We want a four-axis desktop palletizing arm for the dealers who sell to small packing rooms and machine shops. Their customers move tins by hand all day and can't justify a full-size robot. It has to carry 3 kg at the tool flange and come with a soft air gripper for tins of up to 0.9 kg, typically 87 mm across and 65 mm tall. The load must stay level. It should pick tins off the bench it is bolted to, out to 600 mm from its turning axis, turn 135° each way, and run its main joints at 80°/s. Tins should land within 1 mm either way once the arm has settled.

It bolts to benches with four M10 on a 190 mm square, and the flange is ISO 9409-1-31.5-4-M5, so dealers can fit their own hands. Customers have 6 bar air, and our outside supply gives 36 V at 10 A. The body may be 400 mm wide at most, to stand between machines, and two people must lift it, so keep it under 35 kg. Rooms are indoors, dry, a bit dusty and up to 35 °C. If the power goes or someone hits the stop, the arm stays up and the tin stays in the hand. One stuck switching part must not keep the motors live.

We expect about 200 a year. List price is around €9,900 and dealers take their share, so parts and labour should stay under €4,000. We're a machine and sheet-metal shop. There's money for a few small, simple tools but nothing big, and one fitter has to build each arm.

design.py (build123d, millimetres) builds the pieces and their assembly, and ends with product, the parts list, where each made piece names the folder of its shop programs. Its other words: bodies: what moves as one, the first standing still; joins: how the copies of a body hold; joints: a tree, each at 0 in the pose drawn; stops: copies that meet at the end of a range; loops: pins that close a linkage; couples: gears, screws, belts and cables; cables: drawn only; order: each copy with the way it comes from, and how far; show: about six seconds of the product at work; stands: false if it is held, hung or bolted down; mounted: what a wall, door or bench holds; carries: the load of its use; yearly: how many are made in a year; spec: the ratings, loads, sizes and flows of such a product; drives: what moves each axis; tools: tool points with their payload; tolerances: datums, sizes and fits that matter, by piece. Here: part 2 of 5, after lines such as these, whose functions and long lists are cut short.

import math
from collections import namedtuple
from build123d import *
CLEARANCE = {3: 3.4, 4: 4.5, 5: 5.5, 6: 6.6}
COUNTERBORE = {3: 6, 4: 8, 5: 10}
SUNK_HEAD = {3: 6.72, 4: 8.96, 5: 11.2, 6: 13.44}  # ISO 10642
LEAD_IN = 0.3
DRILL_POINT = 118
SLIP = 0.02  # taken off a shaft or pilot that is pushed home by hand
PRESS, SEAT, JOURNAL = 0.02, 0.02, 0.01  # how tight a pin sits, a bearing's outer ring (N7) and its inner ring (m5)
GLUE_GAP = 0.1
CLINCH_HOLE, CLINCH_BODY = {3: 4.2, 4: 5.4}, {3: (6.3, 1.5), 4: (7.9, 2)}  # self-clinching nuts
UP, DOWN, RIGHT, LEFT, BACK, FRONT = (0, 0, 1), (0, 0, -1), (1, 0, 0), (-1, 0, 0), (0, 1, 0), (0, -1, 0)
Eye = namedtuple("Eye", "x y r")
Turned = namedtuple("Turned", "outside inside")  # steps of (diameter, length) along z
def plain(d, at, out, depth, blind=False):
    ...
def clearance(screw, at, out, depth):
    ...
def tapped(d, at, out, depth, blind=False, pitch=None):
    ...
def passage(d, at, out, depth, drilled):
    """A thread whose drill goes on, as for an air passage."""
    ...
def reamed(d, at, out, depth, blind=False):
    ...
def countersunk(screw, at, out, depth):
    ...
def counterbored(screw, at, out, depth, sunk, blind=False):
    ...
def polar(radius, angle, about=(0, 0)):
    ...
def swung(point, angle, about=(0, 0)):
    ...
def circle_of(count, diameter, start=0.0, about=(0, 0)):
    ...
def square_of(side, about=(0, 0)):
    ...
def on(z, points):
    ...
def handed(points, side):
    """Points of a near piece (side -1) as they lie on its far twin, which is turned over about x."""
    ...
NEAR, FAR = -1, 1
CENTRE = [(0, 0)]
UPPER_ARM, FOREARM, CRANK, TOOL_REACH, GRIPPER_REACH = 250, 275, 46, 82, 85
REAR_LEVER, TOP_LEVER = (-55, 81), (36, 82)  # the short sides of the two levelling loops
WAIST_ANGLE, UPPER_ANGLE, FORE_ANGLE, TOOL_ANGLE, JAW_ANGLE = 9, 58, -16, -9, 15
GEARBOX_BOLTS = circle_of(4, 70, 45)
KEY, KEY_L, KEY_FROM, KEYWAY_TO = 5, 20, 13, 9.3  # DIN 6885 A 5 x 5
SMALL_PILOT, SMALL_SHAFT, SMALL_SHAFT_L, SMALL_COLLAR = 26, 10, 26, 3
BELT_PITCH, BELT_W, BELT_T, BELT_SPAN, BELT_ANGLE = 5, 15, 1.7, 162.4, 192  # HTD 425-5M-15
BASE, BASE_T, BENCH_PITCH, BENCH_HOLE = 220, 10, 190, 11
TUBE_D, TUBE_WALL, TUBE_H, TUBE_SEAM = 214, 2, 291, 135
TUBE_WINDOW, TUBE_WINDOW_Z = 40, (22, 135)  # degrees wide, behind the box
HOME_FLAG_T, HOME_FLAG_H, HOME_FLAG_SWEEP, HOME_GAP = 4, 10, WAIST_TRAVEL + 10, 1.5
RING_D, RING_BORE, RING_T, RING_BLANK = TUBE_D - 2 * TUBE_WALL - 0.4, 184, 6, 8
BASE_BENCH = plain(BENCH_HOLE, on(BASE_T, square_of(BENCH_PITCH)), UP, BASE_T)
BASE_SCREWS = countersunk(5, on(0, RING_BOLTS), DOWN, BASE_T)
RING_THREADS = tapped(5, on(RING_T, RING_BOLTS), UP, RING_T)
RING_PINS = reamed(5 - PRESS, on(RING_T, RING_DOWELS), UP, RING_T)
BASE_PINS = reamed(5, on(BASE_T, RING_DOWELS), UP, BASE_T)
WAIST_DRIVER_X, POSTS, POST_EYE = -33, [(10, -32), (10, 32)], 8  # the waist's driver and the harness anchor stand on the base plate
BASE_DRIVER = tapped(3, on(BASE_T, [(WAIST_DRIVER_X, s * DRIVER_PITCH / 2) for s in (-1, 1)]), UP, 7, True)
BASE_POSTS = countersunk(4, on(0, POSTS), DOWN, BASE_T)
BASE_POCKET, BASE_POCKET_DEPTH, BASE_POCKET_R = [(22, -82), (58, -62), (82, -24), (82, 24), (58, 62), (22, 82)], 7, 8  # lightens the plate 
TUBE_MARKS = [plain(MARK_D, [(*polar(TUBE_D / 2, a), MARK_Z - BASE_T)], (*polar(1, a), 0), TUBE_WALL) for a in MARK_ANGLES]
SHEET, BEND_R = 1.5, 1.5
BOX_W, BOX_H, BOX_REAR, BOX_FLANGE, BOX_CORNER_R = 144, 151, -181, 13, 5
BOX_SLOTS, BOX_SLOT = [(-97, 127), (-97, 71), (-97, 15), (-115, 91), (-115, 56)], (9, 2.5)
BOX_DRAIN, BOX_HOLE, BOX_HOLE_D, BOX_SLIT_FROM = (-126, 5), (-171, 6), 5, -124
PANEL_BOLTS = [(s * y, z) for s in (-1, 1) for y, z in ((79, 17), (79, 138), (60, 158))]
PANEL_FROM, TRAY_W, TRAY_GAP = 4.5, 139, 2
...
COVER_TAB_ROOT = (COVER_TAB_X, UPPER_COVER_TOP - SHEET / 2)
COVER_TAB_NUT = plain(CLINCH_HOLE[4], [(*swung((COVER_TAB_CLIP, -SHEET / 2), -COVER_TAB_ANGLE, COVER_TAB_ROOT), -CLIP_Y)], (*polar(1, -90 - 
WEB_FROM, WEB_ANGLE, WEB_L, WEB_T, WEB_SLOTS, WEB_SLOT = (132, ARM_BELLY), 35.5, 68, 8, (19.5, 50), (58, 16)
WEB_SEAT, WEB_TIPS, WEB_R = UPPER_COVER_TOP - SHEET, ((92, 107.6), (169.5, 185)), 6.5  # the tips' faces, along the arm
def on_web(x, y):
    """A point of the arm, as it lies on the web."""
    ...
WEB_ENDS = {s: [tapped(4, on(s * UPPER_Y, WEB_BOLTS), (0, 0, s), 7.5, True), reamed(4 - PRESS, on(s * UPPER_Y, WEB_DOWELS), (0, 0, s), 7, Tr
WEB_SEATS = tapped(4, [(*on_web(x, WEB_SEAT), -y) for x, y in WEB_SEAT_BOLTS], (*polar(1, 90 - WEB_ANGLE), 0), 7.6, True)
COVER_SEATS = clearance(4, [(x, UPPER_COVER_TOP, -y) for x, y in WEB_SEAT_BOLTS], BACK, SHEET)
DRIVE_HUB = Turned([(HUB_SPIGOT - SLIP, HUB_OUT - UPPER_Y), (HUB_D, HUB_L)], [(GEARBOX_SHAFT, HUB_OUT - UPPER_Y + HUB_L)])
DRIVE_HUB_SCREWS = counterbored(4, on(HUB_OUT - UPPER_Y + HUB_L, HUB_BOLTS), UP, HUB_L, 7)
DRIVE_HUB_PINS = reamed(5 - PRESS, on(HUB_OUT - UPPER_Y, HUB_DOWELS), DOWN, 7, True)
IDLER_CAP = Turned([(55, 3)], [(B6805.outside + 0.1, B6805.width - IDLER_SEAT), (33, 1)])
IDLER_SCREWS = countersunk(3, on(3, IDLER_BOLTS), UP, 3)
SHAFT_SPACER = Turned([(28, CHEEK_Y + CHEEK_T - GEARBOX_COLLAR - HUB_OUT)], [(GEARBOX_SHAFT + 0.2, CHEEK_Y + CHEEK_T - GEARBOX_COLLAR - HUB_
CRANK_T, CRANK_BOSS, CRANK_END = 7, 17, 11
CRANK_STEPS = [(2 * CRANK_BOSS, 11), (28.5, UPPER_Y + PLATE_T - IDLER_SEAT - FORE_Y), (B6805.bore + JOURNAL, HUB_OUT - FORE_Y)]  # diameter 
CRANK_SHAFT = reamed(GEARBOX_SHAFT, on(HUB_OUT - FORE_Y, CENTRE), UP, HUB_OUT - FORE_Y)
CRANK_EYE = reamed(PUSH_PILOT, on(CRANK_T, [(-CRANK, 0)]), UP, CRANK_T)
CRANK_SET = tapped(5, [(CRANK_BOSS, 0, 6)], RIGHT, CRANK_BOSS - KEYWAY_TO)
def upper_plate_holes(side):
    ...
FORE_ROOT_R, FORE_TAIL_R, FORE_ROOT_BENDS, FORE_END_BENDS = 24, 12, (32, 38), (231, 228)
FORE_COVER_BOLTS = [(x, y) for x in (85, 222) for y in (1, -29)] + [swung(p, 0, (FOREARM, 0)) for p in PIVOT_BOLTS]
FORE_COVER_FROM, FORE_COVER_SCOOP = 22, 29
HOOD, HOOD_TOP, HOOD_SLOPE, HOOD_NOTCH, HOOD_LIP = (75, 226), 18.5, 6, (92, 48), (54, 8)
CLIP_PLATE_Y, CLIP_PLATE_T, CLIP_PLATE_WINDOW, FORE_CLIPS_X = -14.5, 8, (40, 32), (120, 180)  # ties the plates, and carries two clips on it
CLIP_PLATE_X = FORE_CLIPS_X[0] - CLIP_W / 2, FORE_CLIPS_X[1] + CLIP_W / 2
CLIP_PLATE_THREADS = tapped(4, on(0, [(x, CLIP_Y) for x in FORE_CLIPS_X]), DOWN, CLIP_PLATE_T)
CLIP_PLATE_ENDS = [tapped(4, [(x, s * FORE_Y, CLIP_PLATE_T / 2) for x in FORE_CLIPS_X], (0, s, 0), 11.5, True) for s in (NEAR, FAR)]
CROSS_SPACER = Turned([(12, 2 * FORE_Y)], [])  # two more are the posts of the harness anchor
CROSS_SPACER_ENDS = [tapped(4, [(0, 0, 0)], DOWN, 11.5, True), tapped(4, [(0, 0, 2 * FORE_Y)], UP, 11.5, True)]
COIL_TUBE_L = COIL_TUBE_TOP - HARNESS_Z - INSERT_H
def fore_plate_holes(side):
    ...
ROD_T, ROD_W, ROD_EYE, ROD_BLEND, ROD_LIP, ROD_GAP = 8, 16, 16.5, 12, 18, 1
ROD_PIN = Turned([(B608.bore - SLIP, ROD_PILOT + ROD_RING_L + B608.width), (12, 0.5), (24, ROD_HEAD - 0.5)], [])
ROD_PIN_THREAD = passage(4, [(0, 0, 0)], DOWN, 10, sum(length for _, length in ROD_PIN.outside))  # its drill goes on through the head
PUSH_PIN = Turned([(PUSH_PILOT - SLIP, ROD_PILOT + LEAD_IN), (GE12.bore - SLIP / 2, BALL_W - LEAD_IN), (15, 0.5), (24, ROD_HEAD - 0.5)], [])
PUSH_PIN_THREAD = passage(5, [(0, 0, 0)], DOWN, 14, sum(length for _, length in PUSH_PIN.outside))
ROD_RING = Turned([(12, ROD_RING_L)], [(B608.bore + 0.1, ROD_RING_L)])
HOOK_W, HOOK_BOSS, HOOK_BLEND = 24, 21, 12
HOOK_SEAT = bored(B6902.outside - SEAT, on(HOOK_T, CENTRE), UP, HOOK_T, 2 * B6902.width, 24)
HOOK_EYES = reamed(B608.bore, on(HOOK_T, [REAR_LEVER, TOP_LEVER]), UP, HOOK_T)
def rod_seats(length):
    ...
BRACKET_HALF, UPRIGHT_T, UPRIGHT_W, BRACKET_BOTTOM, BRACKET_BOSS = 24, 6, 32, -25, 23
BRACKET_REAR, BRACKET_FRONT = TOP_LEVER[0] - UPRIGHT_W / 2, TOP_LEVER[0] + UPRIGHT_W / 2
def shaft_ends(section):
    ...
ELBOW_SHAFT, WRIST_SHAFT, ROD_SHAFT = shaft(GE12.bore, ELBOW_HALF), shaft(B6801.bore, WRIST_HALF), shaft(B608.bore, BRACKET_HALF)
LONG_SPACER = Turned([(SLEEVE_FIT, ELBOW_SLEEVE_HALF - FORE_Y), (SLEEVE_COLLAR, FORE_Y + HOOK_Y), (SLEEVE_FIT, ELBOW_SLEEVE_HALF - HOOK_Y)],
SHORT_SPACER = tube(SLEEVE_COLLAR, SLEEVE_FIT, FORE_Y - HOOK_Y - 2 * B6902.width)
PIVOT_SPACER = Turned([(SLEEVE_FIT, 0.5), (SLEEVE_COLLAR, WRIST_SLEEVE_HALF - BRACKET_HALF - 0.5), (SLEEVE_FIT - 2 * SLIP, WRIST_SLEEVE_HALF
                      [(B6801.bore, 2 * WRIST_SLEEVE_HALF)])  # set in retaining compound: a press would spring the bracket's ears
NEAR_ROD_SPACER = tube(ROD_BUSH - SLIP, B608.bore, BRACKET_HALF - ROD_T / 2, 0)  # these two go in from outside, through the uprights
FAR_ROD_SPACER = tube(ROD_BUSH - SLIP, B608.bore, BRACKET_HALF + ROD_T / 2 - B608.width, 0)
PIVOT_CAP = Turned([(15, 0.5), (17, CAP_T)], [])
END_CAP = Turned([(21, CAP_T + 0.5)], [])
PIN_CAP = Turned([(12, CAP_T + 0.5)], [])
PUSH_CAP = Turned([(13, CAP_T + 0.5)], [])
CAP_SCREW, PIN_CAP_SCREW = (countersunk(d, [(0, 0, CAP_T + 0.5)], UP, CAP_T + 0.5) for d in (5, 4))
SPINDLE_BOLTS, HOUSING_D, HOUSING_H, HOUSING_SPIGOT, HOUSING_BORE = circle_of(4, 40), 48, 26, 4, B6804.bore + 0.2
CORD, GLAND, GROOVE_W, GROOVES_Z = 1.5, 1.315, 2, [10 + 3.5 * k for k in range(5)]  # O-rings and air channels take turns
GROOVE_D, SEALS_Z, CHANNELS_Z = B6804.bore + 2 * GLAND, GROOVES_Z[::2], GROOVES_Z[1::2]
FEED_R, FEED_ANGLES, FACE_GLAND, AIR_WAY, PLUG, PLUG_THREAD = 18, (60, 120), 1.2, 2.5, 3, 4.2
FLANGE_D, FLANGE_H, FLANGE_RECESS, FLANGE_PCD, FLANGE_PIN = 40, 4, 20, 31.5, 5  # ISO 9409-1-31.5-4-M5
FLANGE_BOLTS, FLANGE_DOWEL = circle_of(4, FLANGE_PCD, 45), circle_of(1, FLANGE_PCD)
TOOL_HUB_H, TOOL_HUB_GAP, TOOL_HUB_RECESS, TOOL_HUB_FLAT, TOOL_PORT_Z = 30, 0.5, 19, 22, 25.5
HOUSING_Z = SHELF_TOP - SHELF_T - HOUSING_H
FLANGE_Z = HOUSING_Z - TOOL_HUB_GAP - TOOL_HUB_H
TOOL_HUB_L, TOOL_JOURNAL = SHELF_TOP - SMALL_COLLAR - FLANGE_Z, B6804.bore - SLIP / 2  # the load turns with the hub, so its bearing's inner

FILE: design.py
# The shaft's collar is the hub's only axial stop; the bearing floats on the journal and carries the side load.
TOOL_HUB = Turned([(FLANGE_D, FLANGE_H), (HOUSING_D, TOOL_HUB_H - FLANGE_H), (TOOL_JOURNAL, TOOL_HUB_L - TOOL_HUB_H)],
                  [(FLANGE_RECESS, TOOL_HUB_RECESS), (SMALL_SHAFT, TOOL_HUB_L - TOOL_HUB_RECESS)])
TOOL_HUB_THREADS = tapped(5, on(0, FLANGE_BOLTS), DOWN, 12, True)
TOOL_HUB_PIN = reamed(FLANGE_PIN, on(0, FLANGE_DOWEL), DOWN, 6, True)
DUCT_R, DUCT_ANGLES, DUCT_DEEP = 7.5, (48, 132), 25  # the duct to the upper channel is drilled from both ends
DUCTS = [polar(DUCT_R, a) for a in DUCT_ANGLES]
TOOL_HUB_DUCTS = [passage(PLUG, on(TOOL_HUB_RECESS, DUCTS), DOWN, PLUG_THREAD, DUCT_DEEP), passage(PLUG, on(TOOL_HUB_L, DUCTS[1:]), UP, PLUG_THREAD, DUCT_DEEP)]
TOOL_HUB_INLETS = [plain(GROOVE_W, [(*polar(TOOL_JOURNAL / 2, a), HOUSING_Z - FLANGE_Z + z)], (*polar(1, a), 0), 2.4, True) for a, z in zip(DUCT_ANGLES, CHANNELS_Z)]
RAMP_ANGLE, NOSE_DEEP, RELIEF_DEEP = 20, 0.5, 0.3  # the journal's nose and the reliefs round its two inlets, so that no edge passes a seal
NOSE_L, RELIEF_RAMP = (deep / math.tan(math.radians(RAMP_ANGLE)) for deep in (NOSE_DEEP, RELIEF_DEEP))
JOURNAL_NOSE = [(TOOL_JOURNAL / 2 - NOSE_DEEP, TOOL_HUB_L), (TOOL_JOURNAL / 2, TOOL_HUB_L - NOSE_L)]
JOURNAL_RELIEFS = [[(TOOL_JOURNAL / 2 - RELIEF_DEEP * floor, HOUSING_Z - FLANGE_Z + z + s * (GROOVE_W / 2 + 0.1 + RELIEF_RAMP * (not floor))) for s, floor in ((1, False), (1, True), (-1, True), (-1, False))] for z in CHANNELS_Z[::-1]]
TOOL_HUB_PORTS = passage(5, [(x, TOOL_HUB_FLAT, TOOL_PORT_Z) for x, _ in DUCTS], BACK, 5.5, 15.5)
TOMMY_ANGLE = -60
TOOL_HUB_TOMMY = plain(3, [(*polar(HOUSING_D / 2, TOMMY_ANGLE), 26.5)], (*polar(1, TOMMY_ANGLE), 0), 6, True)
ELBOW_D, ELBOW_H, ELBOW_RISE, ELBOW_L = 8, 11, 7, 13  # swivel air fittings, M5 to 4 mm tube
# The home magnet's arm is screwed to a flat of the tool hub and passes 1 mm outside the spindle housing
FLAG_MAGNET, MAGNET_ARM_X, MAGNET_ARM_W, MAGNET_ARM_Z, MAGNET_ARM_BOLTS_Z = (3, 2), (-31, -25), 10, (6, 28, 55), (11, 22)
MAGNET_ARM_SEAT = plain(FLAG_MAGNET[0] + GLUE_GAP, on(MAGNET_ARM_Z[2], [(sum(MAGNET_ARM_X) / 2, 0)]), UP, FLAG_MAGNET[1], True)
MAGNET_ARM_SCREWS = counterbored(3, [(MAGNET_ARM_X[0], 0, z) for z in MAGNET_ARM_BOLTS_Z], LEFT, -TOOL_HUB_FLAT - MAGNET_ARM_X[0], 3.5)
TOOL_HUB_ARM = tapped(3, [(-TOOL_HUB_FLAT, 0, z) for z in MAGNET_ARM_BOLTS_Z], LEFT, 7, True)
TOOL_BRACKET_W, TOOL_BRACKET_T, TOOL_BRACKET_X, TOOL_BRACKET_PILOT_H = 36, 9.5, (-20, 51), 3
TOOL_BRACKET_PIN = reamed(FLANGE_PIN - PRESS, on(-TOOL_BRACKET_T, FLANGE_DOWEL), DOWN, TOOL_BRACKET_T)
TOOL_PLATE_BOLTS = [(33, -11), (33, 11), (44, 0)]
TOOL_BRACKET_SCREWS = countersunk(5, on(-TOOL_BRACKET_T, FLANGE_BOLTS), DOWN, TOOL_BRACKET_T)
TOOL_BRACKET_THREADS = tapped(4, on(-TOOL_BRACKET_T, TOOL_PLATE_BOLTS), DOWN, TOOL_BRACKET_T)
TOOL_PLATE_X, TOOL_PLATE_W, TOOL_PLATE_T = (21, 103), 40, 3
CYLINDER_TOP_BOLTS = circle_of(4, 22)
TOOL_PLATE_SCREWS = clearance(4, on(TOOL_PLATE_T, TOOL_PLATE_BOLTS), UP, TOOL_PLATE_T)
TOOL_PLATE_CYLINDER = clearance(3, on(TOOL_PLATE_T, [(GRIPPER_REACH + x, y) for x, y in CYLINDER_TOP_BOLTS]), UP, TOOL_PLATE_T)

# ---------------------------------------------------------------- Gripper: z = 0 is the cylinder's lower face
CYLINDER, CYLINDER_H, CYLINDER_BORE, PISTON_ROD, CYLINDER_BOLTS, CYLINDER_HOLE = 34, 29.5, 20, 8, square_of(24), 4.2  # SDA20 x 10
CYLINDER_CAP_T, CYLINDER_CORNER = 5, 4  # the cap takes the tool plate's screws
GRIP_DROP = CYLINDER_H + CYLINDER_CAP_T
CYLINDER_CAP_THREADS = tapped(3, on(CYLINDER_CAP_T, CYLINDER_TOP_BOLTS), UP, CYLINDER_CAP_T)
CYLINDER_CAP_SCREWS = countersunk(3, on(CYLINDER_CAP_T, CYLINDER_BOLTS), UP, CYLINDER_CAP_T)
STROKE = (-3, 7)
PORT_X, PORTS_Z = -6, (20, 6)
FINGER_ANGLES, FINGER_W = (0, 120, 240), 15
CARRIER_T, CARRIER_D, CARRIER_ARM, CARRIER_W, CARRIER_LEG, CARRIER_BLEND = 6.5, 44, 40, FINGER_W - 0.4, 11, 5.5
JAW_PIVOT, JAW_LEVER, LINK_L, SPIDER_R = (CARRIER_ARM - CARRIER_LEG / 2, -27.5), 14.5, 14, 16
CARRIER_H = -JAW_PIVOT[1] + 4.5
LINK_PIN = polar(-JAW_LEVER, JAW_ANGLE, JAW_PIVOT)
SPIDER_Z = LINK_PIN[1] + math.sqrt(LINK_L**2 - (LINK_PIN[0] - SPIDER_R) ** 2)
LINK_ANGLE = math.degrees(math.atan2(LINK_PIN[1] - SPIDER_Z, LINK_PIN[0] - SPIDER_R))
PIN, PIN_PLAY, ROOT_PIN = 3, 0.03, 2
CARRIER_ROD = plain(PISTON_ROD + 2, on(CARRIER_T, CENTRE), UP, CARRIER_T)
CARRIER_THREADS = tapped(3, on(CARRIER_T, CYLINDER_BOLTS), UP, CARRIER_T)
CARRIER_PIVOTS = [reamed(PIN + PIN_PLAY, [(*swung((JAW_PIVOT[0], CARRIER_W / 2), a), -JAW_PIVOT[1])], (*polar(1, a + 90), 0), CARRIER_W) for a in FINGER_ANGLES]
SPIDER_T, SPIDER_W, SPIDER_ARM, SPIDER_HUB, SPIDER_BLEND = 7, 6, 19.5, 12, 3.5
SPIDER_SCREW = clearance(4, on(SPIDER_T, CENTRE), UP, SPIDER_T)
SPIDER_PIVOTS = [reamed(PIN + PIN_PLAY, [(*swung((SPIDER_R, SPIDER_W / 2), a), SPIDER_T / 2)], (*polar(1, a + 90), 0), SPIDER_W) for a in FINGER_ANGLES]
LINK_T, LINK_W, LINK_GAP = 4, 8, 0.2
LINK_TOP = reamed(PIN - PRESS, on(LINK_T, CENTRE), UP, LINK_T)
LINK_FOOT = reamed(PIN + PIN_PLAY, on(LINK_T, [(LINK_L, 0)]), UP, LINK_T)
JAW_T, ROOT_PINS = 2.5, [(-11 + 5.6 * k, -12.6) for k in range(4)]
JAW_OUTLINE = [(-15, -19.5, 1), (10.5, -19.5, 1), (13.5, -4.5, 1), (6, 4.5, 2), Eye(-JAW_LEVER, 0, 4.5)]
JAW_PIVOTS = reamed(PIN - PRESS, on(JAW_T, [(0, 0), (-JAW_LEVER, 0)]), UP, JAW_T)
JAW_ROOT = reamed(ROOT_PIN - PRESS, on(JAW_T, ROOT_PINS), UP, JAW_T)
FINGER_MID, FINGER_TIP, FINGER_TIP_HALF, FINGER_TAPER, FINGER_ROOT, FINGER_HEEL = -1.7, -85, 1.4, 10, (-16.5, -8.7), -4
FINGER_SKIN, FINGER_RIB, FINGER_RIBS, FINGER_LAST, FINGER_DRAFT = 2.5, 2, (-27, -36.5, -46, -55.5, -65), -75, 0.5
CANISTER_D, CANISTER_H, CANISTER_LID, CANISTER_EDGE, SQUEEZE = 87, 65, 13, 2, 0.2
RIDGE_R, RIDGE_PITCH, RIDGE_COUNT, RIDGE_UNDER = 1, 5, 6, 3  # ridges across the gripping face: one bears square on the wall, this far under the rim


def finger_half(y):
    return FINGER_TIP_HALF + (y - FINGER_TIP) * math.tan(math.radians(FINGER_TAPER))


FINGER_TOE = swung((FINGER_MID - FINGER_TIP_HALF, FINGER_TIP), JAW_ANGLE, JAW_PIVOT)
FINGER_LEAN = math.radians(JAW_ANGLE + FINGER_TAPER)
RIDGE_FROM_TOE = (FINGER_TOE[0] - CANISTER_D / 2 - RIDGE_R + SQUEEZE) / math.sin(FINGER_LEAN)
RIDGES = [polar(RIDGE_FROM_TOE + RIDGE_PITCH * (1 - k), 90 + FINGER_TAPER, (FINGER_MID - FINGER_TIP_HALF, FINGER_TIP)) for k in range(RIDGE_COUNT)]
CANISTER_TOP = FINGER_TOE[1] + RIDGE_FROM_TOE * math.cos(FINGER_LEAN) + RIDGE_UNDER


# ================================================================ Sketches and features that several pieces share
def contour(*nodes, plane=Plane.XY):
    """A sketch, anticlockwise through corners (x, y), rounded corners (x, y, r) and round ends Eye(x, y, r)."""
    radii = [n.r if isinstance(n, Eye) else 0 for n in nodes]
    spots = [Vector(n[0], n[1]) for n in nodes]
    sides, arcs = [], []
    for a in range(len(nodes)):
        b = (a + 1) % len(nodes)
        way = spots[b] - spots[a]
        out = way.normalized().rotate(Axis.Z, -math.degrees(math.acos((radii[a] - radii[b]) / way.length)))
        sides.append([spots[a] + out * radii[a], spots[b] + out * radii[b], out.rotate(Axis.Z, 90)])
    for k, node in enumerate(nodes):
        before, after = sides[k - 1], sides[k]
        if len(node) == 3:
            back = 0 if radii[k] else node[2] * math.tan(math.radians(before[2].get_angle(after[2])) / 2)
            before[1], after[0] = before[1] - before[2] * back, after[0] + after[2] * back
            arcs.append((before[1], after[0], before[2]))
    with BuildSketch(plane, mode=Mode.PRIVATE) as sketch:
        with BuildLine():
            for start, end, _ in sides:
                if (end - start).length > 1e-6:
                    Line(start, end)
            for start, end, way in arcs:
                TangentArc(start, end, tangent=way)
        make_face()
    return sketch.sketch


def folded(points, plane=Plane.XY):
    """The section of a sheet that is bent at each inner point of its middle line."""
    spots = [Vector(*p) for p in points]
    ways = [(b - a).normalized() for a, b in zip(spots, spots[1:])]
    faces = {1: [], -1: []}
    for spot, before, after in zip(spots, ways[:1] + ways, ways + ways[-1:]):
        turn = before.cross(after).Z
        out = (before + after).rotate(Axis.Z, -90) * (SHEET / 2 / (1 + before.dot(after)))
        for side, nodes in faces.items():
            corner = spot + out * side
            nodes.append((corner.X, corner.Y, BEND_R + SHEET * (turn * side > 0)) if abs(turn) > 1e-6 else (corner.X, corner.Y))
    return contour(*faces[1], *faces[-1][::-1], plane=plane)


def oblong(x0, y0, x1, y1, r=0, plane=Plane.XY):
    (x0, x1), (y0, y1) = sorted((x0, x1)), sorted((y0, y1))
    return contour(*[(*p, r) if r else p for p in ((x0, y0), (x1, y0), (x1, y1), (x0, y1))], plane=plane)


def spin(points, mode=Mode.ADD):
    """Revolves a half section of (radius, z) points about z."""
    with BuildSketch(Plane.XZ, mode=Mode.PRIVATE) as half:
        Polygon(*points, align=None)
    return revolve(half.sketch, Axis.Z, mode=mode)


def stepped(steps, way):
    """The (radius, z) line of a stepped outside (way 1) or bore (way -1), with a lead-in at each end and outer shoulder."""
    line, z = [], 0
    for k, (d, length) in enumerate(steps):
        start, end = (LEAD_IN * (length > 0.9 and (not 0 <= j < len(steps) or way > 0 and d > steps[j][0])) for j in (k - 1, k + 1))
        line += [(d / 2 - way * start, z)] * bool(start) + [(d / 2, z + start), (d / 2, z + length - end)] + [(d / 2 - way * end, z + length)] * bool(end)
        z += length
    return line


def turn(section):
    outside = stepped(section.outside, 1)
    inside = stepped(section.inside, -1) or [(0, 0), (0, outside[-1][1])]
    spin(outside + inside[::-1])


def drill_size(holes):
    """The drill that goes first: tap drill, clearance drill or the hole itself."""
    return {"tapped": round(holes.d - holes.pitch, 1), "countersunk": CLEARANCE.get(holes.d), "counterbored": CLEARANCE.get(holes.d),
            "reamed": round(holes.d - (0.2 if holes.d < 13 else 0.5), 1), "bored": holes.lip or holes.d}.get(holes.kind, holes.d)


def drill_depth(holes):
    """How deep a blind hole's drill goes at full diameter."""
    return holes.drilled or holes.depth + {"tapped": 3 * holes.pitch, "reamed": abs(holes.out[2])}.get(holes.kind, 0)


def hole_section(holes):
    r, first, deep = holes.d / 2, drill_size(holes) / 2, -holes.depth
    if holes.kind == "countersunk":
        wall = [(SUNK_HEAD[holes.d] / 2, 0), (first, first - SUNK_HEAD[holes.d] / 2), (first, deep)]
    elif holes.kind == "counterbored":
        wall = [(COUNTERBORE[holes.d] / 2, 0), (COUNTERBORE[holes.d] / 2, -holes.sunk), (first, -holes.sunk), (first, deep)]
    elif holes.kind == "bored":
        wall = [(r + LEAD_IN, 0), (r, -LEAD_IN)] + [(r, -holes.sunk), (first, -holes.sunk)] * bool(holes.sunk) + [(first, deep)]
    elif holes.kind == "reamed" and holes.d > 3.5:
        wall = [(r + LEAD_IN, 0), (r, -LEAD_IN), (r, deep)]
    else:
        wall = [(r, 0), (r, deep)]
    if not holes.blind:
        past = 0.6 * (holes.out[2] == 0)  # a cross hole runs out into a round bore
        return [(0, 0), *wall[:-1], (wall[-1][0], deep - past), (0, deep - past)]
    floor = -drill_depth(holes)
    return [(0, 0), *wall, *[(first, deep), (first, floor)] * (floor < deep), (0, floor - first / math.tan(math.radians(DRILL_POINT / 2)))]


def mouths(holes, lift=0.0):
    """A place at each hole, z pointing out of it."""
    return [Plane(origin=p, z_dir=holes.out).location * Pos(0, 0, lift) for p in holes.at]


def drill(*groups):
    for holes in groups:
        with BuildPart(mode=Mode.PRIVATE) as tool:
            spin(hole_section(holes))
        with Locations(*mouths(holes)):
            add(tool.part, mode=Mode.SUBTRACT)


def cut(sketch, amount, **more):
    extrude(sketch, amount, mode=Mode.SUBTRACT, **more)


def keyway(width, to, z0, z1):
    cut(oblong(0, -width / 2, to, width / 2, plane=Plane.XY.offset(z0)), z1 - z0)


def side_plane(y):
    """x and z as they are, seen from the near side; extrusions run toward -y."""
    return Plane.XZ.offset(-y)


def tooth_gaps(teeth, z):
    """The gaps of an involute spur gear, with a tooth on +x."""
    pitch = MODULE * teeth / 2
    base, root, tip = pitch * math.cos(math.radians(PRESSURE_ANGLE)), pitch - 1.25 * MODULE, pitch + 1.1 * MODULE
    involute = lambda r: math.degrees(math.tan(a := math.acos(min(base / r, 1))) - a)
    half = lambda r: 90 / teeth + math.degrees(BACKLASH / 2 / pitch) + involute(r) - involute(pitch)
    radii = [max(base, root) + (tip - max(base, root)) * k / 4 for k in range(5)]
    with BuildSketch(mode=Mode.PRIVATE) as gap:
        with BuildLine():
            for s in (-1, 1):
                Spline(*[polar(r, s * half(r)) for r in radii])
                if base > root:
                    Line(polar(root, s * half(base)), polar(base, s * half(base)))
            for r in (root, tip):
                Line(polar(r, -half(r)), polar(r, half(r)))
        make_face()
    with BuildSketch(Plane.XY.offset(z), mode=Mode.PRIVATE) as gaps:
        with PolarLocations(0, teeth, 180 / teeth):
            add(gap.sketch)
    return gaps.sketch


def turned_piece(section, *holes):
    with BuildPart() as piece:
        turn(section)
        drill(*holes)
    return piece.part


# ================================================================ Pedestal
def base_pocket():
    return contour(*[(*p, BASE_POCKET_R) for p in BASE_POCKET], plane=Plane.XY.offset(BASE_T - BASE_POCKET_DEPTH))


def make_base_plate():
    with BuildPart() as plate:
        with BuildSketch():
            RectangleRounded(BASE, BASE, 2)
        extrude(amount=BASE_T)
        cut(base_pocket(), BASE_POCKET_DEPTH)
        drill(BASE_BENCH, BASE_SCREWS, BASE_PINS, BASE_DRIVER, BASE_POSTS)
    return plate.part


def make_pedestal_tube():
    with BuildPart() as shell:
        with BuildSketch():
            Circle(TUBE_D / 2)
            Circle(TUBE_D / 2 - TUBE_WALL, mode=Mode.SUBTRACT)
        extrude(amount=TUBE_H)
        window = contour((0, 0), *[polar(TUBE_D, 180 + s * TUBE_WINDOW / 2) for s in (-1, 1)], plane=Plane.XY.offset(TUBE_WINDOW_Z[0]))
        cut(window, TUBE_WINDOW_Z[1] - TUBE_WINDOW_Z[0])
        drill(*TUBE_MARKS)
    return shell.part


def make_home_flag():
    with BuildPart() as flag:
        revolve(oblong(TUBE_D / 2, 0, TUBE_D / 2 + HOME_FLAG_T, HOME_FLAG_H, plane=Plane.XZ), Axis.Z, HOME_FLAG_SWEEP)
    return flag.part


def make_pedestal_ring():
    with BuildPart() as ring:
        with BuildSketch():
            Circle(RING_D / 2)
            Circle(RING_BORE / 2, mode=Mode.SUBTRACT)
        extrude(amount=RING_T)
        drill(RING_THREADS, RING_PINS)
    return ring.part


def make_pedestal_box():
    half, bend = BOX_W / 2, BEND_R + SHEET
    nose = -math.sqrt((TUBE_D / 2 + 0.1) ** 2 - (half - SHEET) ** 2)
    mid, top, rear, root = half - SHEET / 2, BOX_H - SHEET / 2, BOX_REAR + SHEET / 2, BOX_REAR + bend + 1
    with BuildPart() as box:
        extrude(folded([(mid, 0), (mid, top), (-mid, top), (-mid, 0)], Plane.YZ.offset(root)), nose - root)
        for s in (-1, 1):
            extrude(folded([(root, s * mid), (rear, s * mid), (rear, s * (half + BOX_FLANGE))]), BOX_H - bend - 1, dir=UP)
        corners = box.edges().filter_by(Axis.X).group_by(Axis.Z)[0].sort_by(Axis.Y)
        fillet([corners[0], corners[-1]], BOX_CORNER_R)
        extrude(folded([(root, top), (rear, top), (rear, BOX_H + BOX_FLANGE)], Plane.XZ), half - bend - 1, both=True)
        with BuildSketch(Plane.XY.offset(BOX_H - bend)):
            Circle(TUBE_D / 2 + 0.1)
            with Locations((nose, 0)):
                Rectangle(2 * bend, BOX_W + 2)
            for s in (-1, 1):
                add(oblong(BOX_SLIT_FROM, s * (half - bend), nose, s * (half + 1)))
        extrude(amount=bend, mode=Mode.SUBTRACT)
        with BuildSketch(Plane.XZ):
            with Locations(*BOX_SLOTS):
                SlotOverall(*BOX_SLOT, rotation=90)
            with Locations(BOX_DRAIN):
                SlotOverall(*BOX_SLOT)
            with Locations(BOX_HOLE):
                Circle(BOX_HOLE_D / 2)
        extrude(amount=half, both=True, mode=Mode.SUBTRACT)
        drill(plain(CLINCH_HOLE[3], [(BOX_REAR, y, z) for y, z in PANEL_BOLTS], LEFT, SHEET))
    return box.part


def make_connector_panel():
    """Closes the box; its foot is the tray for converter and contactors."""
    half, mid = BOX_W / 2 + BOX_FLANGE, BOX_REAR - SHEET / 2
    face = Plane.YZ.offset(BOX_REAR - SHEET)
    with BuildPart() as panel:
        extrude(oblong(-half, PANEL_FROM, half, BOX_H + BOX_FLANGE, BOX_CORNER_R, face), SHEET)
        extrude(folded([(mid, PANEL_FROM + 1), (mid, SHEET / 2), (-TUBE_D / 2 + 18, SHEET / 2)], Plane.XZ), TRAY_W / 2, both=True)
        with BuildSketch():
            Circle(TUBE_D / 2 + TRAY_GAP)
        extrude(amount=SHEET, mode=Mode.SUBTRACT)
        with BuildSketch(face):
            with Locations(*LARGE_FITTINGS):
                Circle(16.2 / 2)
            with Locations(*SMALL_FITTINGS):
                Circle(12.2 / 2)
            with Locations(SWITCH_AT):
                Rectangle(*SWITCH_HOLE)
        extrude(amount=SHEET, mode=Mode.SUBTRACT)
        drill(PANEL_SCREWS, clearance(3, on(SHEET, CONVERTER_FEET), UP, SHEET), TRAY_NUTS)
    return panel.part


def make_harness_anchor():
    """Holds the fixed end of the harness's coil, and the tube round it."""
    with BuildPart() as anchor:
        with BuildSketch():
            add(contour(Eye(*POSTS[0], POST_EYE), Eye(0, 0, HARNESS_EYE), Eye(*POSTS[1], POST_EYE), Eye(0, 0, HARNESS_EYE)))
            Circle(CABLE_WAY / 2, mode=Mode.SUBTRACT)
        extrude(amount=HARNESS_T)
        hollow((COIL_TUBE_D + COIL_TUBE_PLAY, INSERT_H, HARNESS_T))
        drill(HARNESS_SCREWS)
    return anchor.part


def make_coil_tube():
    """Keeps the coil from the gearbox, the bridge and the gears."""
    with BuildPart() as pipe:
        with BuildSketch():
            Circle(COIL_TUBE_D / 2)
            Circle(COIL_TUBE_D / 2 - COIL_TUBE_WALL, mode=Mode.SUBTRACT)
        extrude(amount=COIL_TUBE_L)
    return pipe.part


# ================================================================ Waist
def make_waist_deck():
    with BuildPart() as deck:
        with BuildSketch():
            Circle(DECK_D / 2)
        extrude(amount=DECK_T)
        drill(DECK_BORE, DECK_SLEW, DECK_SCREWS, DECK_BRIDGE, DECK_PINS, DECK_SETTER, DECK_RING, DECK_BUFFERS)
    return deck.part


def bridge_outline():
    half = [(BRIDGE_X[0], -BRIDGE_ENDS[0] / 2, 3), (BRIDGE_LEG[0] - 4, -BRIDGE_W / 2, 3), (BRIDGE_LEG[1], -BRIDGE_W / 2, 3), (BRIDGE_X[1], -BRIDGE_ENDS[1] / 2, 3)]
    return contour(*half, *handed(half[::-1], FAR))


def bridge_window():
    """The room for pinion and wheel, between the floor and the roof."""
    return oblong(-BRIDGE_GAP / 2, BRIDGE_T, BRIDGE_GAP / 2, BRIDGE_ROOF[0], BRIDGE_WINDOW_R, Plane.YZ.offset(BRIDGE_X[0]))


def bridge_legs():
    return [oblong(BRIDGE_LEG[0], s * BRIDGE_GAP / 2, BRIDGE_LEG[1], s * BRIDGE_W / 2, 3) for s in (-1, 1)]


def bridge_groove():
    x, y = BRIDGE_SETTER
    return oblong(x - ECCENTRIC_D / 2, y - ECCENTRIC_D - 2, x + ECCENTRIC_D / 2, y + ECCENTRIC_D + 2, 3.5, Plane.XY.offset(BRIDGE_H - ECCENTRIC_H))


def make_waist_bridge():
    """Hangs the gearmotor under the deck, and carries the pinion's outer bearing."""
    with BuildPart() as bridge:
        extrude(bridge_outline(), BRIDGE_ROOF[1])
        for leg in bridge_legs():
            extrude(leg, BRIDGE_H)
        cut(bridge_window(), BRIDGE_X[1] - BRIDGE_X[0])
        cut(bridge_groove(), ECCENTRIC_H)
        drill(BRIDGE_BORE, BRIDGE_SEAT, BRIDGE_GEARBOX, BRIDGE_ACCESS, BRIDGE_SCREWS, BRIDGE_PINS)
    return bridge.part


def make_mesh_eccentric():
    """Its disc lies in the bridge's groove; its stem turns in the deck, by a screwdriver from above."""
    with BuildPart() as pin:
        turn(ECCENTRIC)
        with BuildSketch(Plane.XY.offset(ECCENTRIC_H)):
            Circle(ECCENTRIC_D)
            with Locations((0, ECCENTRIC_THROW)):
                Circle((ECCENTRIC_STEM - SLIP) / 2, mode=Mode.SUBTRACT)
        extrude(amount=DECK_T, mode=Mode.SUBTRACT)
        chamfer(pin.faces().sort_by(Axis.Z)[-1].edges(), LEAD_IN)
        with BuildSketch(Plane.XY.offset(ECCENTRIC_H + DECK_T)):
            with Locations((0, ECCENTRIC_THROW)):
                Rectangle(ECCENTRIC_D, ECCENTRIC_SLOT)
        extrude(amount=-ECCENTRIC_SLOT, mode=Mode.SUBTRACT)
    return pin.part


def make_waist_hub():
    return turned_piece(WAIST_HUB, WAIST_HUB_THREADS, WAIST_HUB_PINS, WAIST_HUB_HOLES)


def make_waist_gear():
    with BuildPart() as gear:
        turn(WAIST_GEAR)
        drill(GEAR_SCREWS, GEAR_PINS)
        cut(tooth_gaps(GEAR_TEETH, 0), GEAR_W, dir=UP)
    return gear.part

def make_waist_pinion():
    with BuildPart() as pinion:
        turn(WAIST_PINION)
        keyway(KEY, KEYWAY_TO, 0, PINION_L)
        drill(*PINION_SETS)
        cut(tooth_gaps(PINION_TEETH, PINION_HUB_L), GEAR_W + PINION_SHOULDER[1], dir=UP)
    return pinion.part


# ================================================================ Turret
def floor_pockets():
    plane = Plane.XY.offset(FLOOR_T - FLOOR_POCKET_DEPTH)
    return [contour(*[(x, s * y, FLOOR_POCKET_R) for x, y in corners[::s]], plane=plane) for corners in FLOOR_POCKETS for s in (NEAR, FAR)]


def make_turret_floor():
    half = [(FLOOR_REAR, -FLOOR_HALF, 1), (FLOOR_KNEE, -FLOOR_HALF, 3), (FLOOR_FRONT, -FLOOR_NOSE, 3)]
    with BuildPart() as floor:
        extrude(contour(*half, *handed(half[::-1], FAR)), FLOOR_T)
        for pocket in floor_pockets():
            cut(pocket, FLOOR_POCKET_DEPTH)
        drill(FLOOR_BORE, FLOOR_SLEW, FLOOR_PINS, FLOOR_DRIVERS, FLOOR_LEAD, FLOOR_CHEEKS, FLOOR_ANCHOR, FLOOR_WALLS, FLOOR_STOP, FLOOR_HOME, *FLOOR_SKIRT)
    return floor.part


def make_cheek():
    with BuildPart() as cheek:
        extrude(contour((CHEEK_REAR, CHEEK_FOOT), (CHEEK_FRONT, CHEEK_FOOT), (CHEEK_FRONT, CHEEK_TOP, 8), (-CHEEK_FRONT, CHEEK_TOP, 8),
                        (-CHEEK_FRONT, 14, 10), (CHEEK_REAR, -6, 10)), CHEEK_T)
        drill(CHEEK_BORE, CHEEK_GEARBOX, CHEEK_SENSOR, CHEEK_CROSS, CHEEK_FEET, CHEEK_PINS, CHEEK_SKIRT)
    return cheek.part


def make_cross_plate():
    with BuildPart() as plate:
        with BuildSketch():
            Rectangle(2 * CHEEK_Y, CROSS_H, align=(Align.CENTER, Align.MIN))
            with Locations((CROSS_NOTCH[0], 0)):
                RectangleRounded(CROSS_NOTCH[1], 2 * CROSS_NOTCH[1], 4, mode=Mode.SUBTRACT)
        extrude(amount=CROSS_T)
        drill(CROSS_ANCHOR, CROSS_CLIP, *CROSS_ENDS)
    return plate.part


def make_levelling_anchor():
    with BuildPart() as anchor:
        extrude(contour((-ANCHOR_R, ANCHOR_FOOT), (ANCHOR_FRONT, ANCHOR_FOOT), (ANCHOR_FRONT, ANCHOR_FOOT + ANCHOR_KNEE, 10),
                        (ANCHOR_R, ANCHOR_FOOT + ANCHOR_WAIST, 30), Eye(0, 0, ANCHOR_R)), HOOK_T)
        drill(ANCHOR_BORE, ANCHOR_FEET, ANCHOR_CROSS)
    return anchor.part


def make_side_wall():
    with BuildPart() as wall:
        with BuildSketch():
            add(contour((FLOOR_REAR, 0), (WALL_FRONT, 0), (WALL_FRONT, WALL_H), (FLOOR_REAR, WALL_H, 2)))
            with Locations(MOTOR_IN_WALL):
                RectangleRounded(*WALL_WINDOW, 4, mode=Mode.SUBTRACT)
        extrude(amount=WALL_T)
        drill(WALL_PLATE, WALL_TIE, WALL_FEET, WALL_LID_REAR, WALL_LID_TOP, WALL_BULKHEAD)
    return wall.part


def make_bulkhead():
    with BuildPart() as plate:
        with BuildSketch():
            Rectangle(2 * WALL_OUT, WALL_H, align=(Align.CENTER, Align.MIN))
            with Locations(WAY_AT):
                SlotOverall(*WAY, mode=Mode.SUBTRACT)
        extrude(amount=BULKHEAD_T)
        drill(BULKHEAD_LEADS, BULKHEAD_SCREWS, BULKHEAD_BOARD, BULKHEAD_VALVE)
    return plate.part


LID_SCREWS = [clearance(3, [(FLOOR_REAR - SHEET, s * WALL_MID, z) for s in (NEAR, FAR) for z in LID_REAR_Z], LEFT, SHEET),
              clearance(3, on(WALL_H + SHEET, [(LID_TOP_X, s * WALL_MID) for s in (NEAR, FAR)]), UP, SHEET)]
FAN_SCREWS = clearance(3, [(FLOOR_REAR - SHEET, y, FAN_Z + z) for y, z in FAN_BOLTS], LEFT, SHEET)


def make_turret_lid():
    top, rear = WALL_H + SHEET / 2, FLOOR_REAR - SHEET / 2
    with BuildPart() as lid:
        extrude(folded([(WALL_FRONT + BULKHEAD_T, top), (rear, top), (rear, 0)], Plane.XZ), WALL_OUT, both=True)
        with BuildSketch(Plane.YZ.offset(FLOOR_REAR - SHEET)):
            with Locations(*LID_VENTS):
                SlotOverall(*LID_VENT, rotation=90)
            for y, length in FAN_SLOTS:
                with Locations((y, FAN_Z)):
                    SlotOverall(length, LID_VENT[1], rotation=90)
        extrude(amount=SHEET, mode=Mode.SUBTRACT)
        drill(*LID_SCREWS, FAN_SCREWS)
    return lid.part


SKIRT_SCREWS = clearance(3, [(FLOOR_FRONT + SHEET, s * (CHEEK_Y + CHEEK_T / 2), z - SKIRT_Z) for s in (NEAR, FAR) for z in SKIRT_BOLTS_Z], RIGHT, SHEET)


def make_turret_skirt():
    slant = math.degrees(math.atan2(FLOOR_HALF - FLOOR_NOSE, FLOOR_FRONT - FLOOR_KNEE))
    knee = (FLOOR_KNEE + SHEET / 2 * math.tan(math.radians(slant / 2)), FLOOR_HALF + SHEET / 2)
    nose = (FLOOR_FRONT + SHEET / 2, FLOOR_NOSE + SHEET / 2 * math.tan(math.radians(45 - slant / 2)))
    half = [(SKIRT_REAR, knee[1]), knee, nose]
    with BuildPart() as skirt:
        extrude(folded(handed(half, FAR) + half[::-1]), SKIRT_H)
        cut(oblong(-SKIRT_NOTCH[0] / 2, SKIRT_NOTCH[1], SKIRT_NOTCH[0] / 2, SKIRT_H + 5, 2, Plane.YZ.offset(FLOOR_FRONT)), SHEET)
        for s in (NEAR, FAR):
            flank = Plane(origin=(knee[0], s * knee[1], 0), x_dir=(*polar(1, -s * slant), 0), z_dir=(*polar(1, -s * slant - 90), 0))
            cut(contour((0, SKIRT_LOW), (2, SKIRT_LOW), (SKIRT_SLOPE, SKIRT_H), (0, SKIRT_H), plane=flank), 2 * SHEET, both=True)
            with BuildSketch(side_plane(s * knee[1])):
                add(oblong(FLOOR_KNEE - 2, SKIRT_LOW, knee[0] + 1, SKIRT_H))
                add(oblong(SKIRT_REAR - 5, SKIRT_STEP[1], SKIRT_STEP[0], SKIRT_H + 5, 2))
                with Locations(*[(x, FLOOR_Z + FLOOR_T / 2 - SKIRT_Z) for x in SKIRT_SLOTS_X]):
                    SlotOverall(*SKIRT_SLOT)
            extrude(amount=2 * SHEET, both=True, mode=Mode.SUBTRACT)
        drill(SKIRT_SCREWS)
    return skirt.part


def motor_pocket():
    return oblong(-MOTOR_POCKET[0] / 2, -MOTOR_POCKET[1] / 2, MOTOR_POCKET[0] / 2, MOTOR_POCKET[1] / 2, 4.5, Plane.XY.offset(MOTOR_WEB))


def motor_plate(side):
    with BuildPart() as plate:
        with BuildSketch():
            RectangleRounded(*MOTOR_PLATE, 1)
            with Locations(*handed(PLATE_BOLTS, -side)):
                SlotCenterToCenter(TENSION, TENSION_SLOT, mode=Mode.SUBTRACT)
        extrude(amount=MOTOR_PLATE_T)
        cut(motor_pocket(), MOTOR_PLATE_T - MOTOR_WEB)
        drill(*motor_plate_holes(side).values())
    return plate.part


def make_near_motor_plate():
    return motor_plate(NEAR)


def make_far_motor_plate():
    return motor_plate(FAR)


def belt_plate(side):
    (x0, y0), (x1, y1) = BELT_HEAD
    slope, rise = math.tan(math.radians(BELT_ANGLE)), GUARD_FLANGE / abs(math.cos(math.radians(BELT_ANGLE)))
    nodes = [(BELT_TAIL, BELT_TAIL * slope - rise, 2), ((y0 + rise) / slope, y0), (x1, y0, 1), (x1, y1, 1), (x0, y1, 1), (x0, x0 * slope + rise), (BELT_TAIL, BELT_TAIL * slope + rise, 2)]
    with BuildPart() as plate:
        extrude(contour(*handed(nodes, side)[::-side]), BELT_PLATE_T)
        drill(*belt_plate_holes(side).values())
    return plate.part


def make_near_belt_plate():
    return belt_plate(NEAR)


def make_far_belt_plate():
    return belt_plate(FAR)


def round_belt(r):
    return contour(Eye(0, 0, r), Eye(BELT_SPAN, 0, r))


def wall_foot(part, r, z):
    """The edges on which a wall round the belt stands."""
    middle = Edge.make_line((0, 0, z), (BELT_SPAN, 0, z))
    return [edge for edge in part.edges().filter_by_position(Axis.Z, z - 0.01, z + 0.01) if middle.distance_to(edge @ 0.5) < r + 0.01]


def guard_room():
    inside = GUARD_R - GUARD_WALL
    with BuildPart(mode=Mode.PRIVATE) as room:
        extrude(round_belt(inside), GUARD_H / 2, taper=GUARD_DRAFT)
        extrude(round_belt(GUARD_NOSE), -GUARD_WALL)
        fillet(wall_foot(room, inside, 0), GUARD_BLEND + GUARD_WALL)
        extrude(oblong(-GUARD_FLANGE, -GUARD_FLANGE, BELT_SPAN, GUARD_FLANGE), GUARD_H, mode=Mode.INTERSECT)
        extrude(round_belt(inside), GUARD_H - GUARD_WALL, taper=GUARD_DRAFT)
        fillet(room.faces().sort_by(Axis.Z)[-1].edges(), 0.5)
    return room.part


def belt_guard(side):
    """x runs along the belt from the gearbox."""
    heads = [swung(p, -BELT_ANGLE) for p in GEARBOX_BOLTS[:2] + GEARBOX_BOLTS[3:]]
    slots = [swung(p, -BELT_ANGLE, (BELT_SPAN, 0)) for p in PLATE_BOLTS[2:]]
    with BuildPart() as guard:
        with BuildSketch():
            add(contour((0, -GUARD_FLANGE, 20), (GUARD_TAIL, -GUARD_FLANGE, 5), (GUARD_TAIL, GUARD_FLANGE, 5), (0, GUARD_FLANGE, 20), Eye(0, 0, GUARD_NOSE)))
            with Locations(*handed(heads + slots, side)):
                Circle(5.2, mode=Mode.SUBTRACT)
            with Locations(*handed(GUARD_BOLTS[:3], side)):
                Circle(CLEARANCE[3] / 2, mode=Mode.SUBTRACT)
            with Locations(*handed(GUARD_BOLTS[3:], side)):
                SlotCenterToCenter(TENSION, CLEARANCE[3], mode=Mode.SUBTRACT)
            with Locations(*GUARD_HOLES):
                Circle(GUARD_HOLE_D / 2, mode=Mode.SUBTRACT)
        extrude(amount=GUARD_WALL)
        extrude(round_belt(GUARD_R), GUARD_H, taper=GUARD_DRAFT)
        fillet(wall_foot(guard, GUARD_R, GUARD_WALL), GUARD_BLEND)
        fillet(guard.faces().sort_by(Axis.Z)[-1].edges(), 1)
        add(guard_room(), mode=Mode.SUBTRACT)
    return guard.part


def make_near_belt_guard():
    return belt_guard(NEAR)


def make_far_belt_guard():
    return belt_guard(FAR)


def make_controller_board():
    with BuildPart() as board:
        with BuildSketch():
            Rectangle(*BOARD)
            with Locations(*BOARD_BOLTS):
                Circle(1.6, mode=Mode.SUBTRACT)
        extrude(amount=BOARD_T)
    return board.part


# ================================================================ Upper arm
def make_drive_hub():
    with BuildPart() as hub:
        turn(DRIVE_HUB)
        keyway(KEY, KEYWAY_TO, 0, DRIVE_HUB.inside[0][1])
        drill(DRIVE_HUB_SCREWS, DRIVE_HUB_PINS)
    return hub.part


def crank_outline():
    return contour(Eye(0, 0, CRANK_BOSS), Eye(-CRANK, 0, CRANK_END))


def make_crank():
    with BuildPart() as crank:
        extrude(crank_outline(), CRANK_T)
        for d, height in CRANK_STEPS:
            with BuildSketch():
                Circle(d / 2)
            extrude(amount=height)
        chamfer(crank.faces().sort_by(Axis.Z)[-1].edges(), LEAD_IN)
        drill(CRANK_SHAFT, CRANK_EYE, CRANK_SET)
        keyway(KEY, KEYWAY_TO, 0, CRANK_SHAFT.depth)
    return crank.part


def make_idler_cap():
    return turned_piece(IDLER_CAP, IDLER_SCREWS)


def make_shaft_spacer():
    return turned_piece(SHAFT_SPACER)


UPPER_END = [(UPPER_END_BENDS[0], ARM_BELLY, ARM_BLEND), Eye(UPPER_ARM, 0, ARM_END), (UPPER_END_BENDS[1], ARM_BACK, ARM_BLEND)]


def upper_plate(side):
    with BuildPart() as plate:
        with BuildSketch():
            add(contour(Eye(0, 0, UPPER_ROOT_R), (UPPER_ROOT_BENDS[0], ARM_BELLY, ARM_BLEND), *UPPER_END, (UPPER_ROOT_BENDS[1], ARM_BACK, 15)))
            if side == FAR:
                add(contour(Eye(0, 0, UPPER_ROOT_R / 2), *HOME_LOBE))
                mirror(about=Plane.XZ, mode=Mode.REPLACE)
        extrude(amount=PLATE_T, dir=UP)
        drill(*upper_plate_holes(side).values())
    return plate.part


def make_near_upper_plate():
    return upper_plate(NEAR)


def make_far_upper_plate():
    return upper_plate(FAR)


def web_outline():
    """x runs along the slotted leg and y along the rib."""
    (rib_out, rib_in), (tip_in, tip_out) = ([on_web(x, WEB_SEAT) for x in tip] for tip in WEB_TIPS)
    return contour((0, 0), (WEB_L, 0), tip_out, tip_in, (tip_in[0], WEB_T, WEB_R), (rib_in[0], WEB_T, WEB_R), rib_in, rib_out)


def web_slots():
    with BuildSketch(Plane.XZ, mode=Mode.PRIVATE) as slots:
        with Locations(*[(x, 0) for x in WEB_SLOTS]):
            SlotOverall(*WEB_SLOT, rotation=90)
    return slots.sketch


def make_web():
    with BuildPart() as web:
        extrude(web_outline(), UPPER_Y, both=True)
        cut(web_slots(), WEB_T + WEB_R, dir=BACK)
        drill(*WEB_ENDS[1], *WEB_ENDS[-1], WEB_SEATS)
    return web.part


def cover_sides(outline, inner, bolts, pivot):
    """The two flat sides of an arm's cover, on the outer faces of its plates."""
    with BuildSketch(mode=Mode.PRIVATE) as side:
        add(outline)
        with Locations(*bolts):
            Circle(CLEARANCE[3] / 2, mode=Mode.SUBTRACT)
        with Locations((pivot, 0)):
            Circle(PIVOT_WINDOW / 2, mode=Mode.SUBTRACT)
    for z in (inner, -inner - SHEET):
        extrude(Pos(0, 0, z) * side.sketch, SHEET, dir=UP)


def make_upper_arm_cover():
    inner = UPPER_Y + PLATE_T
    mid, back = inner + SHEET / 2, UPPER_COVER_TOP - SHEET / 2
    with BuildPart() as cover:
        extrude(folded([(ARM_BACK - 1, -mid), (back, -mid), (back, mid), (ARM_BACK - 1, mid)], Plane.YZ.offset(UPPER_COVER_BACK[0])), UPPER_COVER_BACK[1] - UPPER_COVER_BACK[0], dir=RIGHT)
        tab = folded([(UPPER_COVER_BACK[1] - 1, back), COVER_TAB_ROOT, polar(COVER_TAB_L, -COVER_TAB_ANGLE, COVER_TAB_ROOT)], Plane.XY.offset(-COVER_TAB_Y[1]))
        extrude(tab, COVER_TAB_Y[1] - COVER_TAB_Y[0], dir=UP)
        cover_sides(contour(*UPPER_COVER_TOE, *UPPER_END), inner, UPPER_COVER_BOLTS, UPPER_ARM)
        drill(COVER_SEATS, COVER_TAB_NUT)
    return cover.part


# ================================================================ Rods, hook and pivots
def rod(length):
    with BuildPart() as bar:
        with BuildSketch() as outline:
            Rectangle(length, ROD_W, align=(Align.MIN, Align.CENTER))
            with Locations((0, 0), (length, 0)):
                Circle(ROD_EYE)
            fillet([v for v in outline.vertices() if abs(abs(v.Y) - ROD_W / 2) < 1e-6], ROD_BLEND)
        extrude(amount=ROD_T)
        drill(rod_seats(length))
    return bar.part


def make_long_rod():
    """Push rod and rear levelling rod."""
    return rod(UPPER_ARM)


def make_top_rod():
    return rod(FOREARM)


def make_hook():
    with BuildPart() as hook:
        with BuildSketch() as outline:
            SlotArc(Edge.make_three_point_arc((0, 0), TOP_LEVER, REAR_LEVER), HOOK_W)
            Circle(HOOK_BOSS)
            fillet([v for v in outline.vertices() if abs(math.hypot(v.X, v.Y) - HOOK_BOSS) < 1e-4 and abs(v.Y) > 1e-4], HOOK_BLEND)
        extrude(amount=HOOK_T)
        drill(HOOK_SEAT, HOOK_EYES)
    return hook.part


def make_rod_pin():
    return turned_piece(ROD_PIN, ROD_PIN_THREAD)


def make_push_pin():
    return turned_piece(PUSH_PIN, PUSH_PIN_THREAD)


def make_push_cap():
    return turned_piece(PUSH_CAP, CAP_SCREW)


def make_rod_ring():
    return turned_piece(ROD_RING)


def make_elbow_shaft():
    return turned_piece(ELBOW_SHAFT, *shaft_ends(ELBOW_SHAFT))


def make_wrist_shaft():
    return turned_piece(WRIST_SHAFT, *shaft_ends(WRIST_SHAFT))


def make_rod_shaft():
    return turned_piece(ROD_SHAFT, *shaft_ends(ROD_SHAFT))


def make_pivot_spacer():
    return turned_piece(PIVOT_SPACER)


def make_long_spacer():
    return turned_piece(LONG_SPACER)


def make_short_spacer():
    return turned_piece(SHORT_SPACER)


def make_near_rod_spacer():
    return turned_piece(NEAR_ROD_SPACER)


def make_far_rod_spacer():
    return turned_piece(FAR_ROD_SPACER)


def make_pivot_cap():
    return turned_piece(PIVOT_CAP, CAP_SCREW)


def make_pin_cap():
    return turned_piece(PIN_CAP, PIN_CAP_SCREW)


def make_end_cap():
    return turned_piece(END_CAP, CAP_SCREW)


# ================================================================ Forearm
def fore_plate(side):
    with BuildPart() as plate:
        with BuildSketch():
            add(contour((FORE_ROOT_BENDS[0], ARM_BELLY, ARM_BLEND), (FORE_END_BENDS[0], ARM_BELLY, ARM_BLEND), Eye(FOREARM, 0, ARM_END), (FORE_END_BENDS[1], ARM_BACK, 10),
                        (FORE_ROOT_BENDS[1], ARM_BACK, ARM_BLEND), Eye(0, 0, FORE_ROOT_R), Eye(-CRANK, 0, FORE_TAIL_R)))
            if side == FAR:
                mirror(about=Plane.XZ, mode=Mode.REPLACE)
        extrude(amount=PLATE_T, dir=UP)
        drill(*fore_plate_holes(side).values())
    return plate.part


def make_near_forearm_plate():
    return fore_plate(NEAR)


def make_far_forearm_plate():
    return fore_plate(FAR)


def make_cross_spacer():
    return turned_piece(CROSS_SPACER, *CROSS_SPACER_ENDS)


def make_clip_plate():
    with BuildPart() as plate:
        with BuildSketch():
            with Locations((sum(CLIP_PLATE_X) / 2, 0)):
                Rectangle(CLIP_PLATE_X[1] - CLIP_PLATE_X[0], 2 * FORE_Y)
                RectangleRounded(*CLIP_PLATE_WINDOW, 4, mode=Mode.SUBTRACT)
        extrude(amount=CLIP_PLATE_T)
        drill(CLIP_PLATE_THREADS, *CLIP_PLATE_ENDS)
    return plate.part


def make_forearm_cover():
    inner = FORE_Y + PLATE_T
    mid, top = inner + SHEET / 2, HOOD_TOP - SHEET / 2
    half = [(ARM_BACK - 1, mid), (top - HOOD_SLOPE, mid), (top, mid - HOOD_SLOPE)]
    lip = HOOD[1] + 1 + BEND_R + SHEET / 2
    with BuildSketch() as side:
        add(contour((FORE_COVER_FROM, ARM_BELLY + 3), (FORE_ROOT_BENDS[0] + 3, ARM_BELLY, 30), (FORE_END_BENDS[0], ARM_BELLY, ARM_BLEND), Eye(FOREARM, 0, ARM_END),
                    (FORE_END_BENDS[1], ARM_BACK), (FORE_ROOT_BENDS[1], ARM_BACK, ARM_BLEND), (FORE_COVER_FROM, ARM_BACK + 6.5)))
        Circle(FORE_COVER_SCOOP, mode=Mode.SUBTRACT)
    with BuildPart() as cover:
        extrude(folded(handed(half, FAR) + half[::-1], Plane.YZ.offset(HOOD[0])), HOOD[1] - HOOD[0], dir=RIGHT)
        extrude(folded([(HOOD[1] - 1, top), (lip, top), (lip, HOOD_LIP[1])]), HOOD_LIP[0] / 2, both=True)
        cut(oblong(HOOD[0] - 5, -HOOD_NOTCH[1] / 2, HOOD_NOTCH[0], HOOD_NOTCH[1] / 2, 2, side_plane(top)), SHEET, both=True)
        cover_sides(side.sketch, inner, FORE_COVER_BOLTS, FOREARM)
    return cover.part


# ================================================================ Wrist
def bracket_outline():
    top = BRACKET_BOTTOM + 2 * BRACKET_BOSS
    return contour((BRACKET_FRONT, BRACKET_BOTTOM), Eye(*TOP_LEVER, UPRIGHT_W / 2), (BRACKET_REAR, top, 6.5), Eye(0, BRACKET_BOTTOM + BRACKET_BOSS, BRACKET_BOSS))
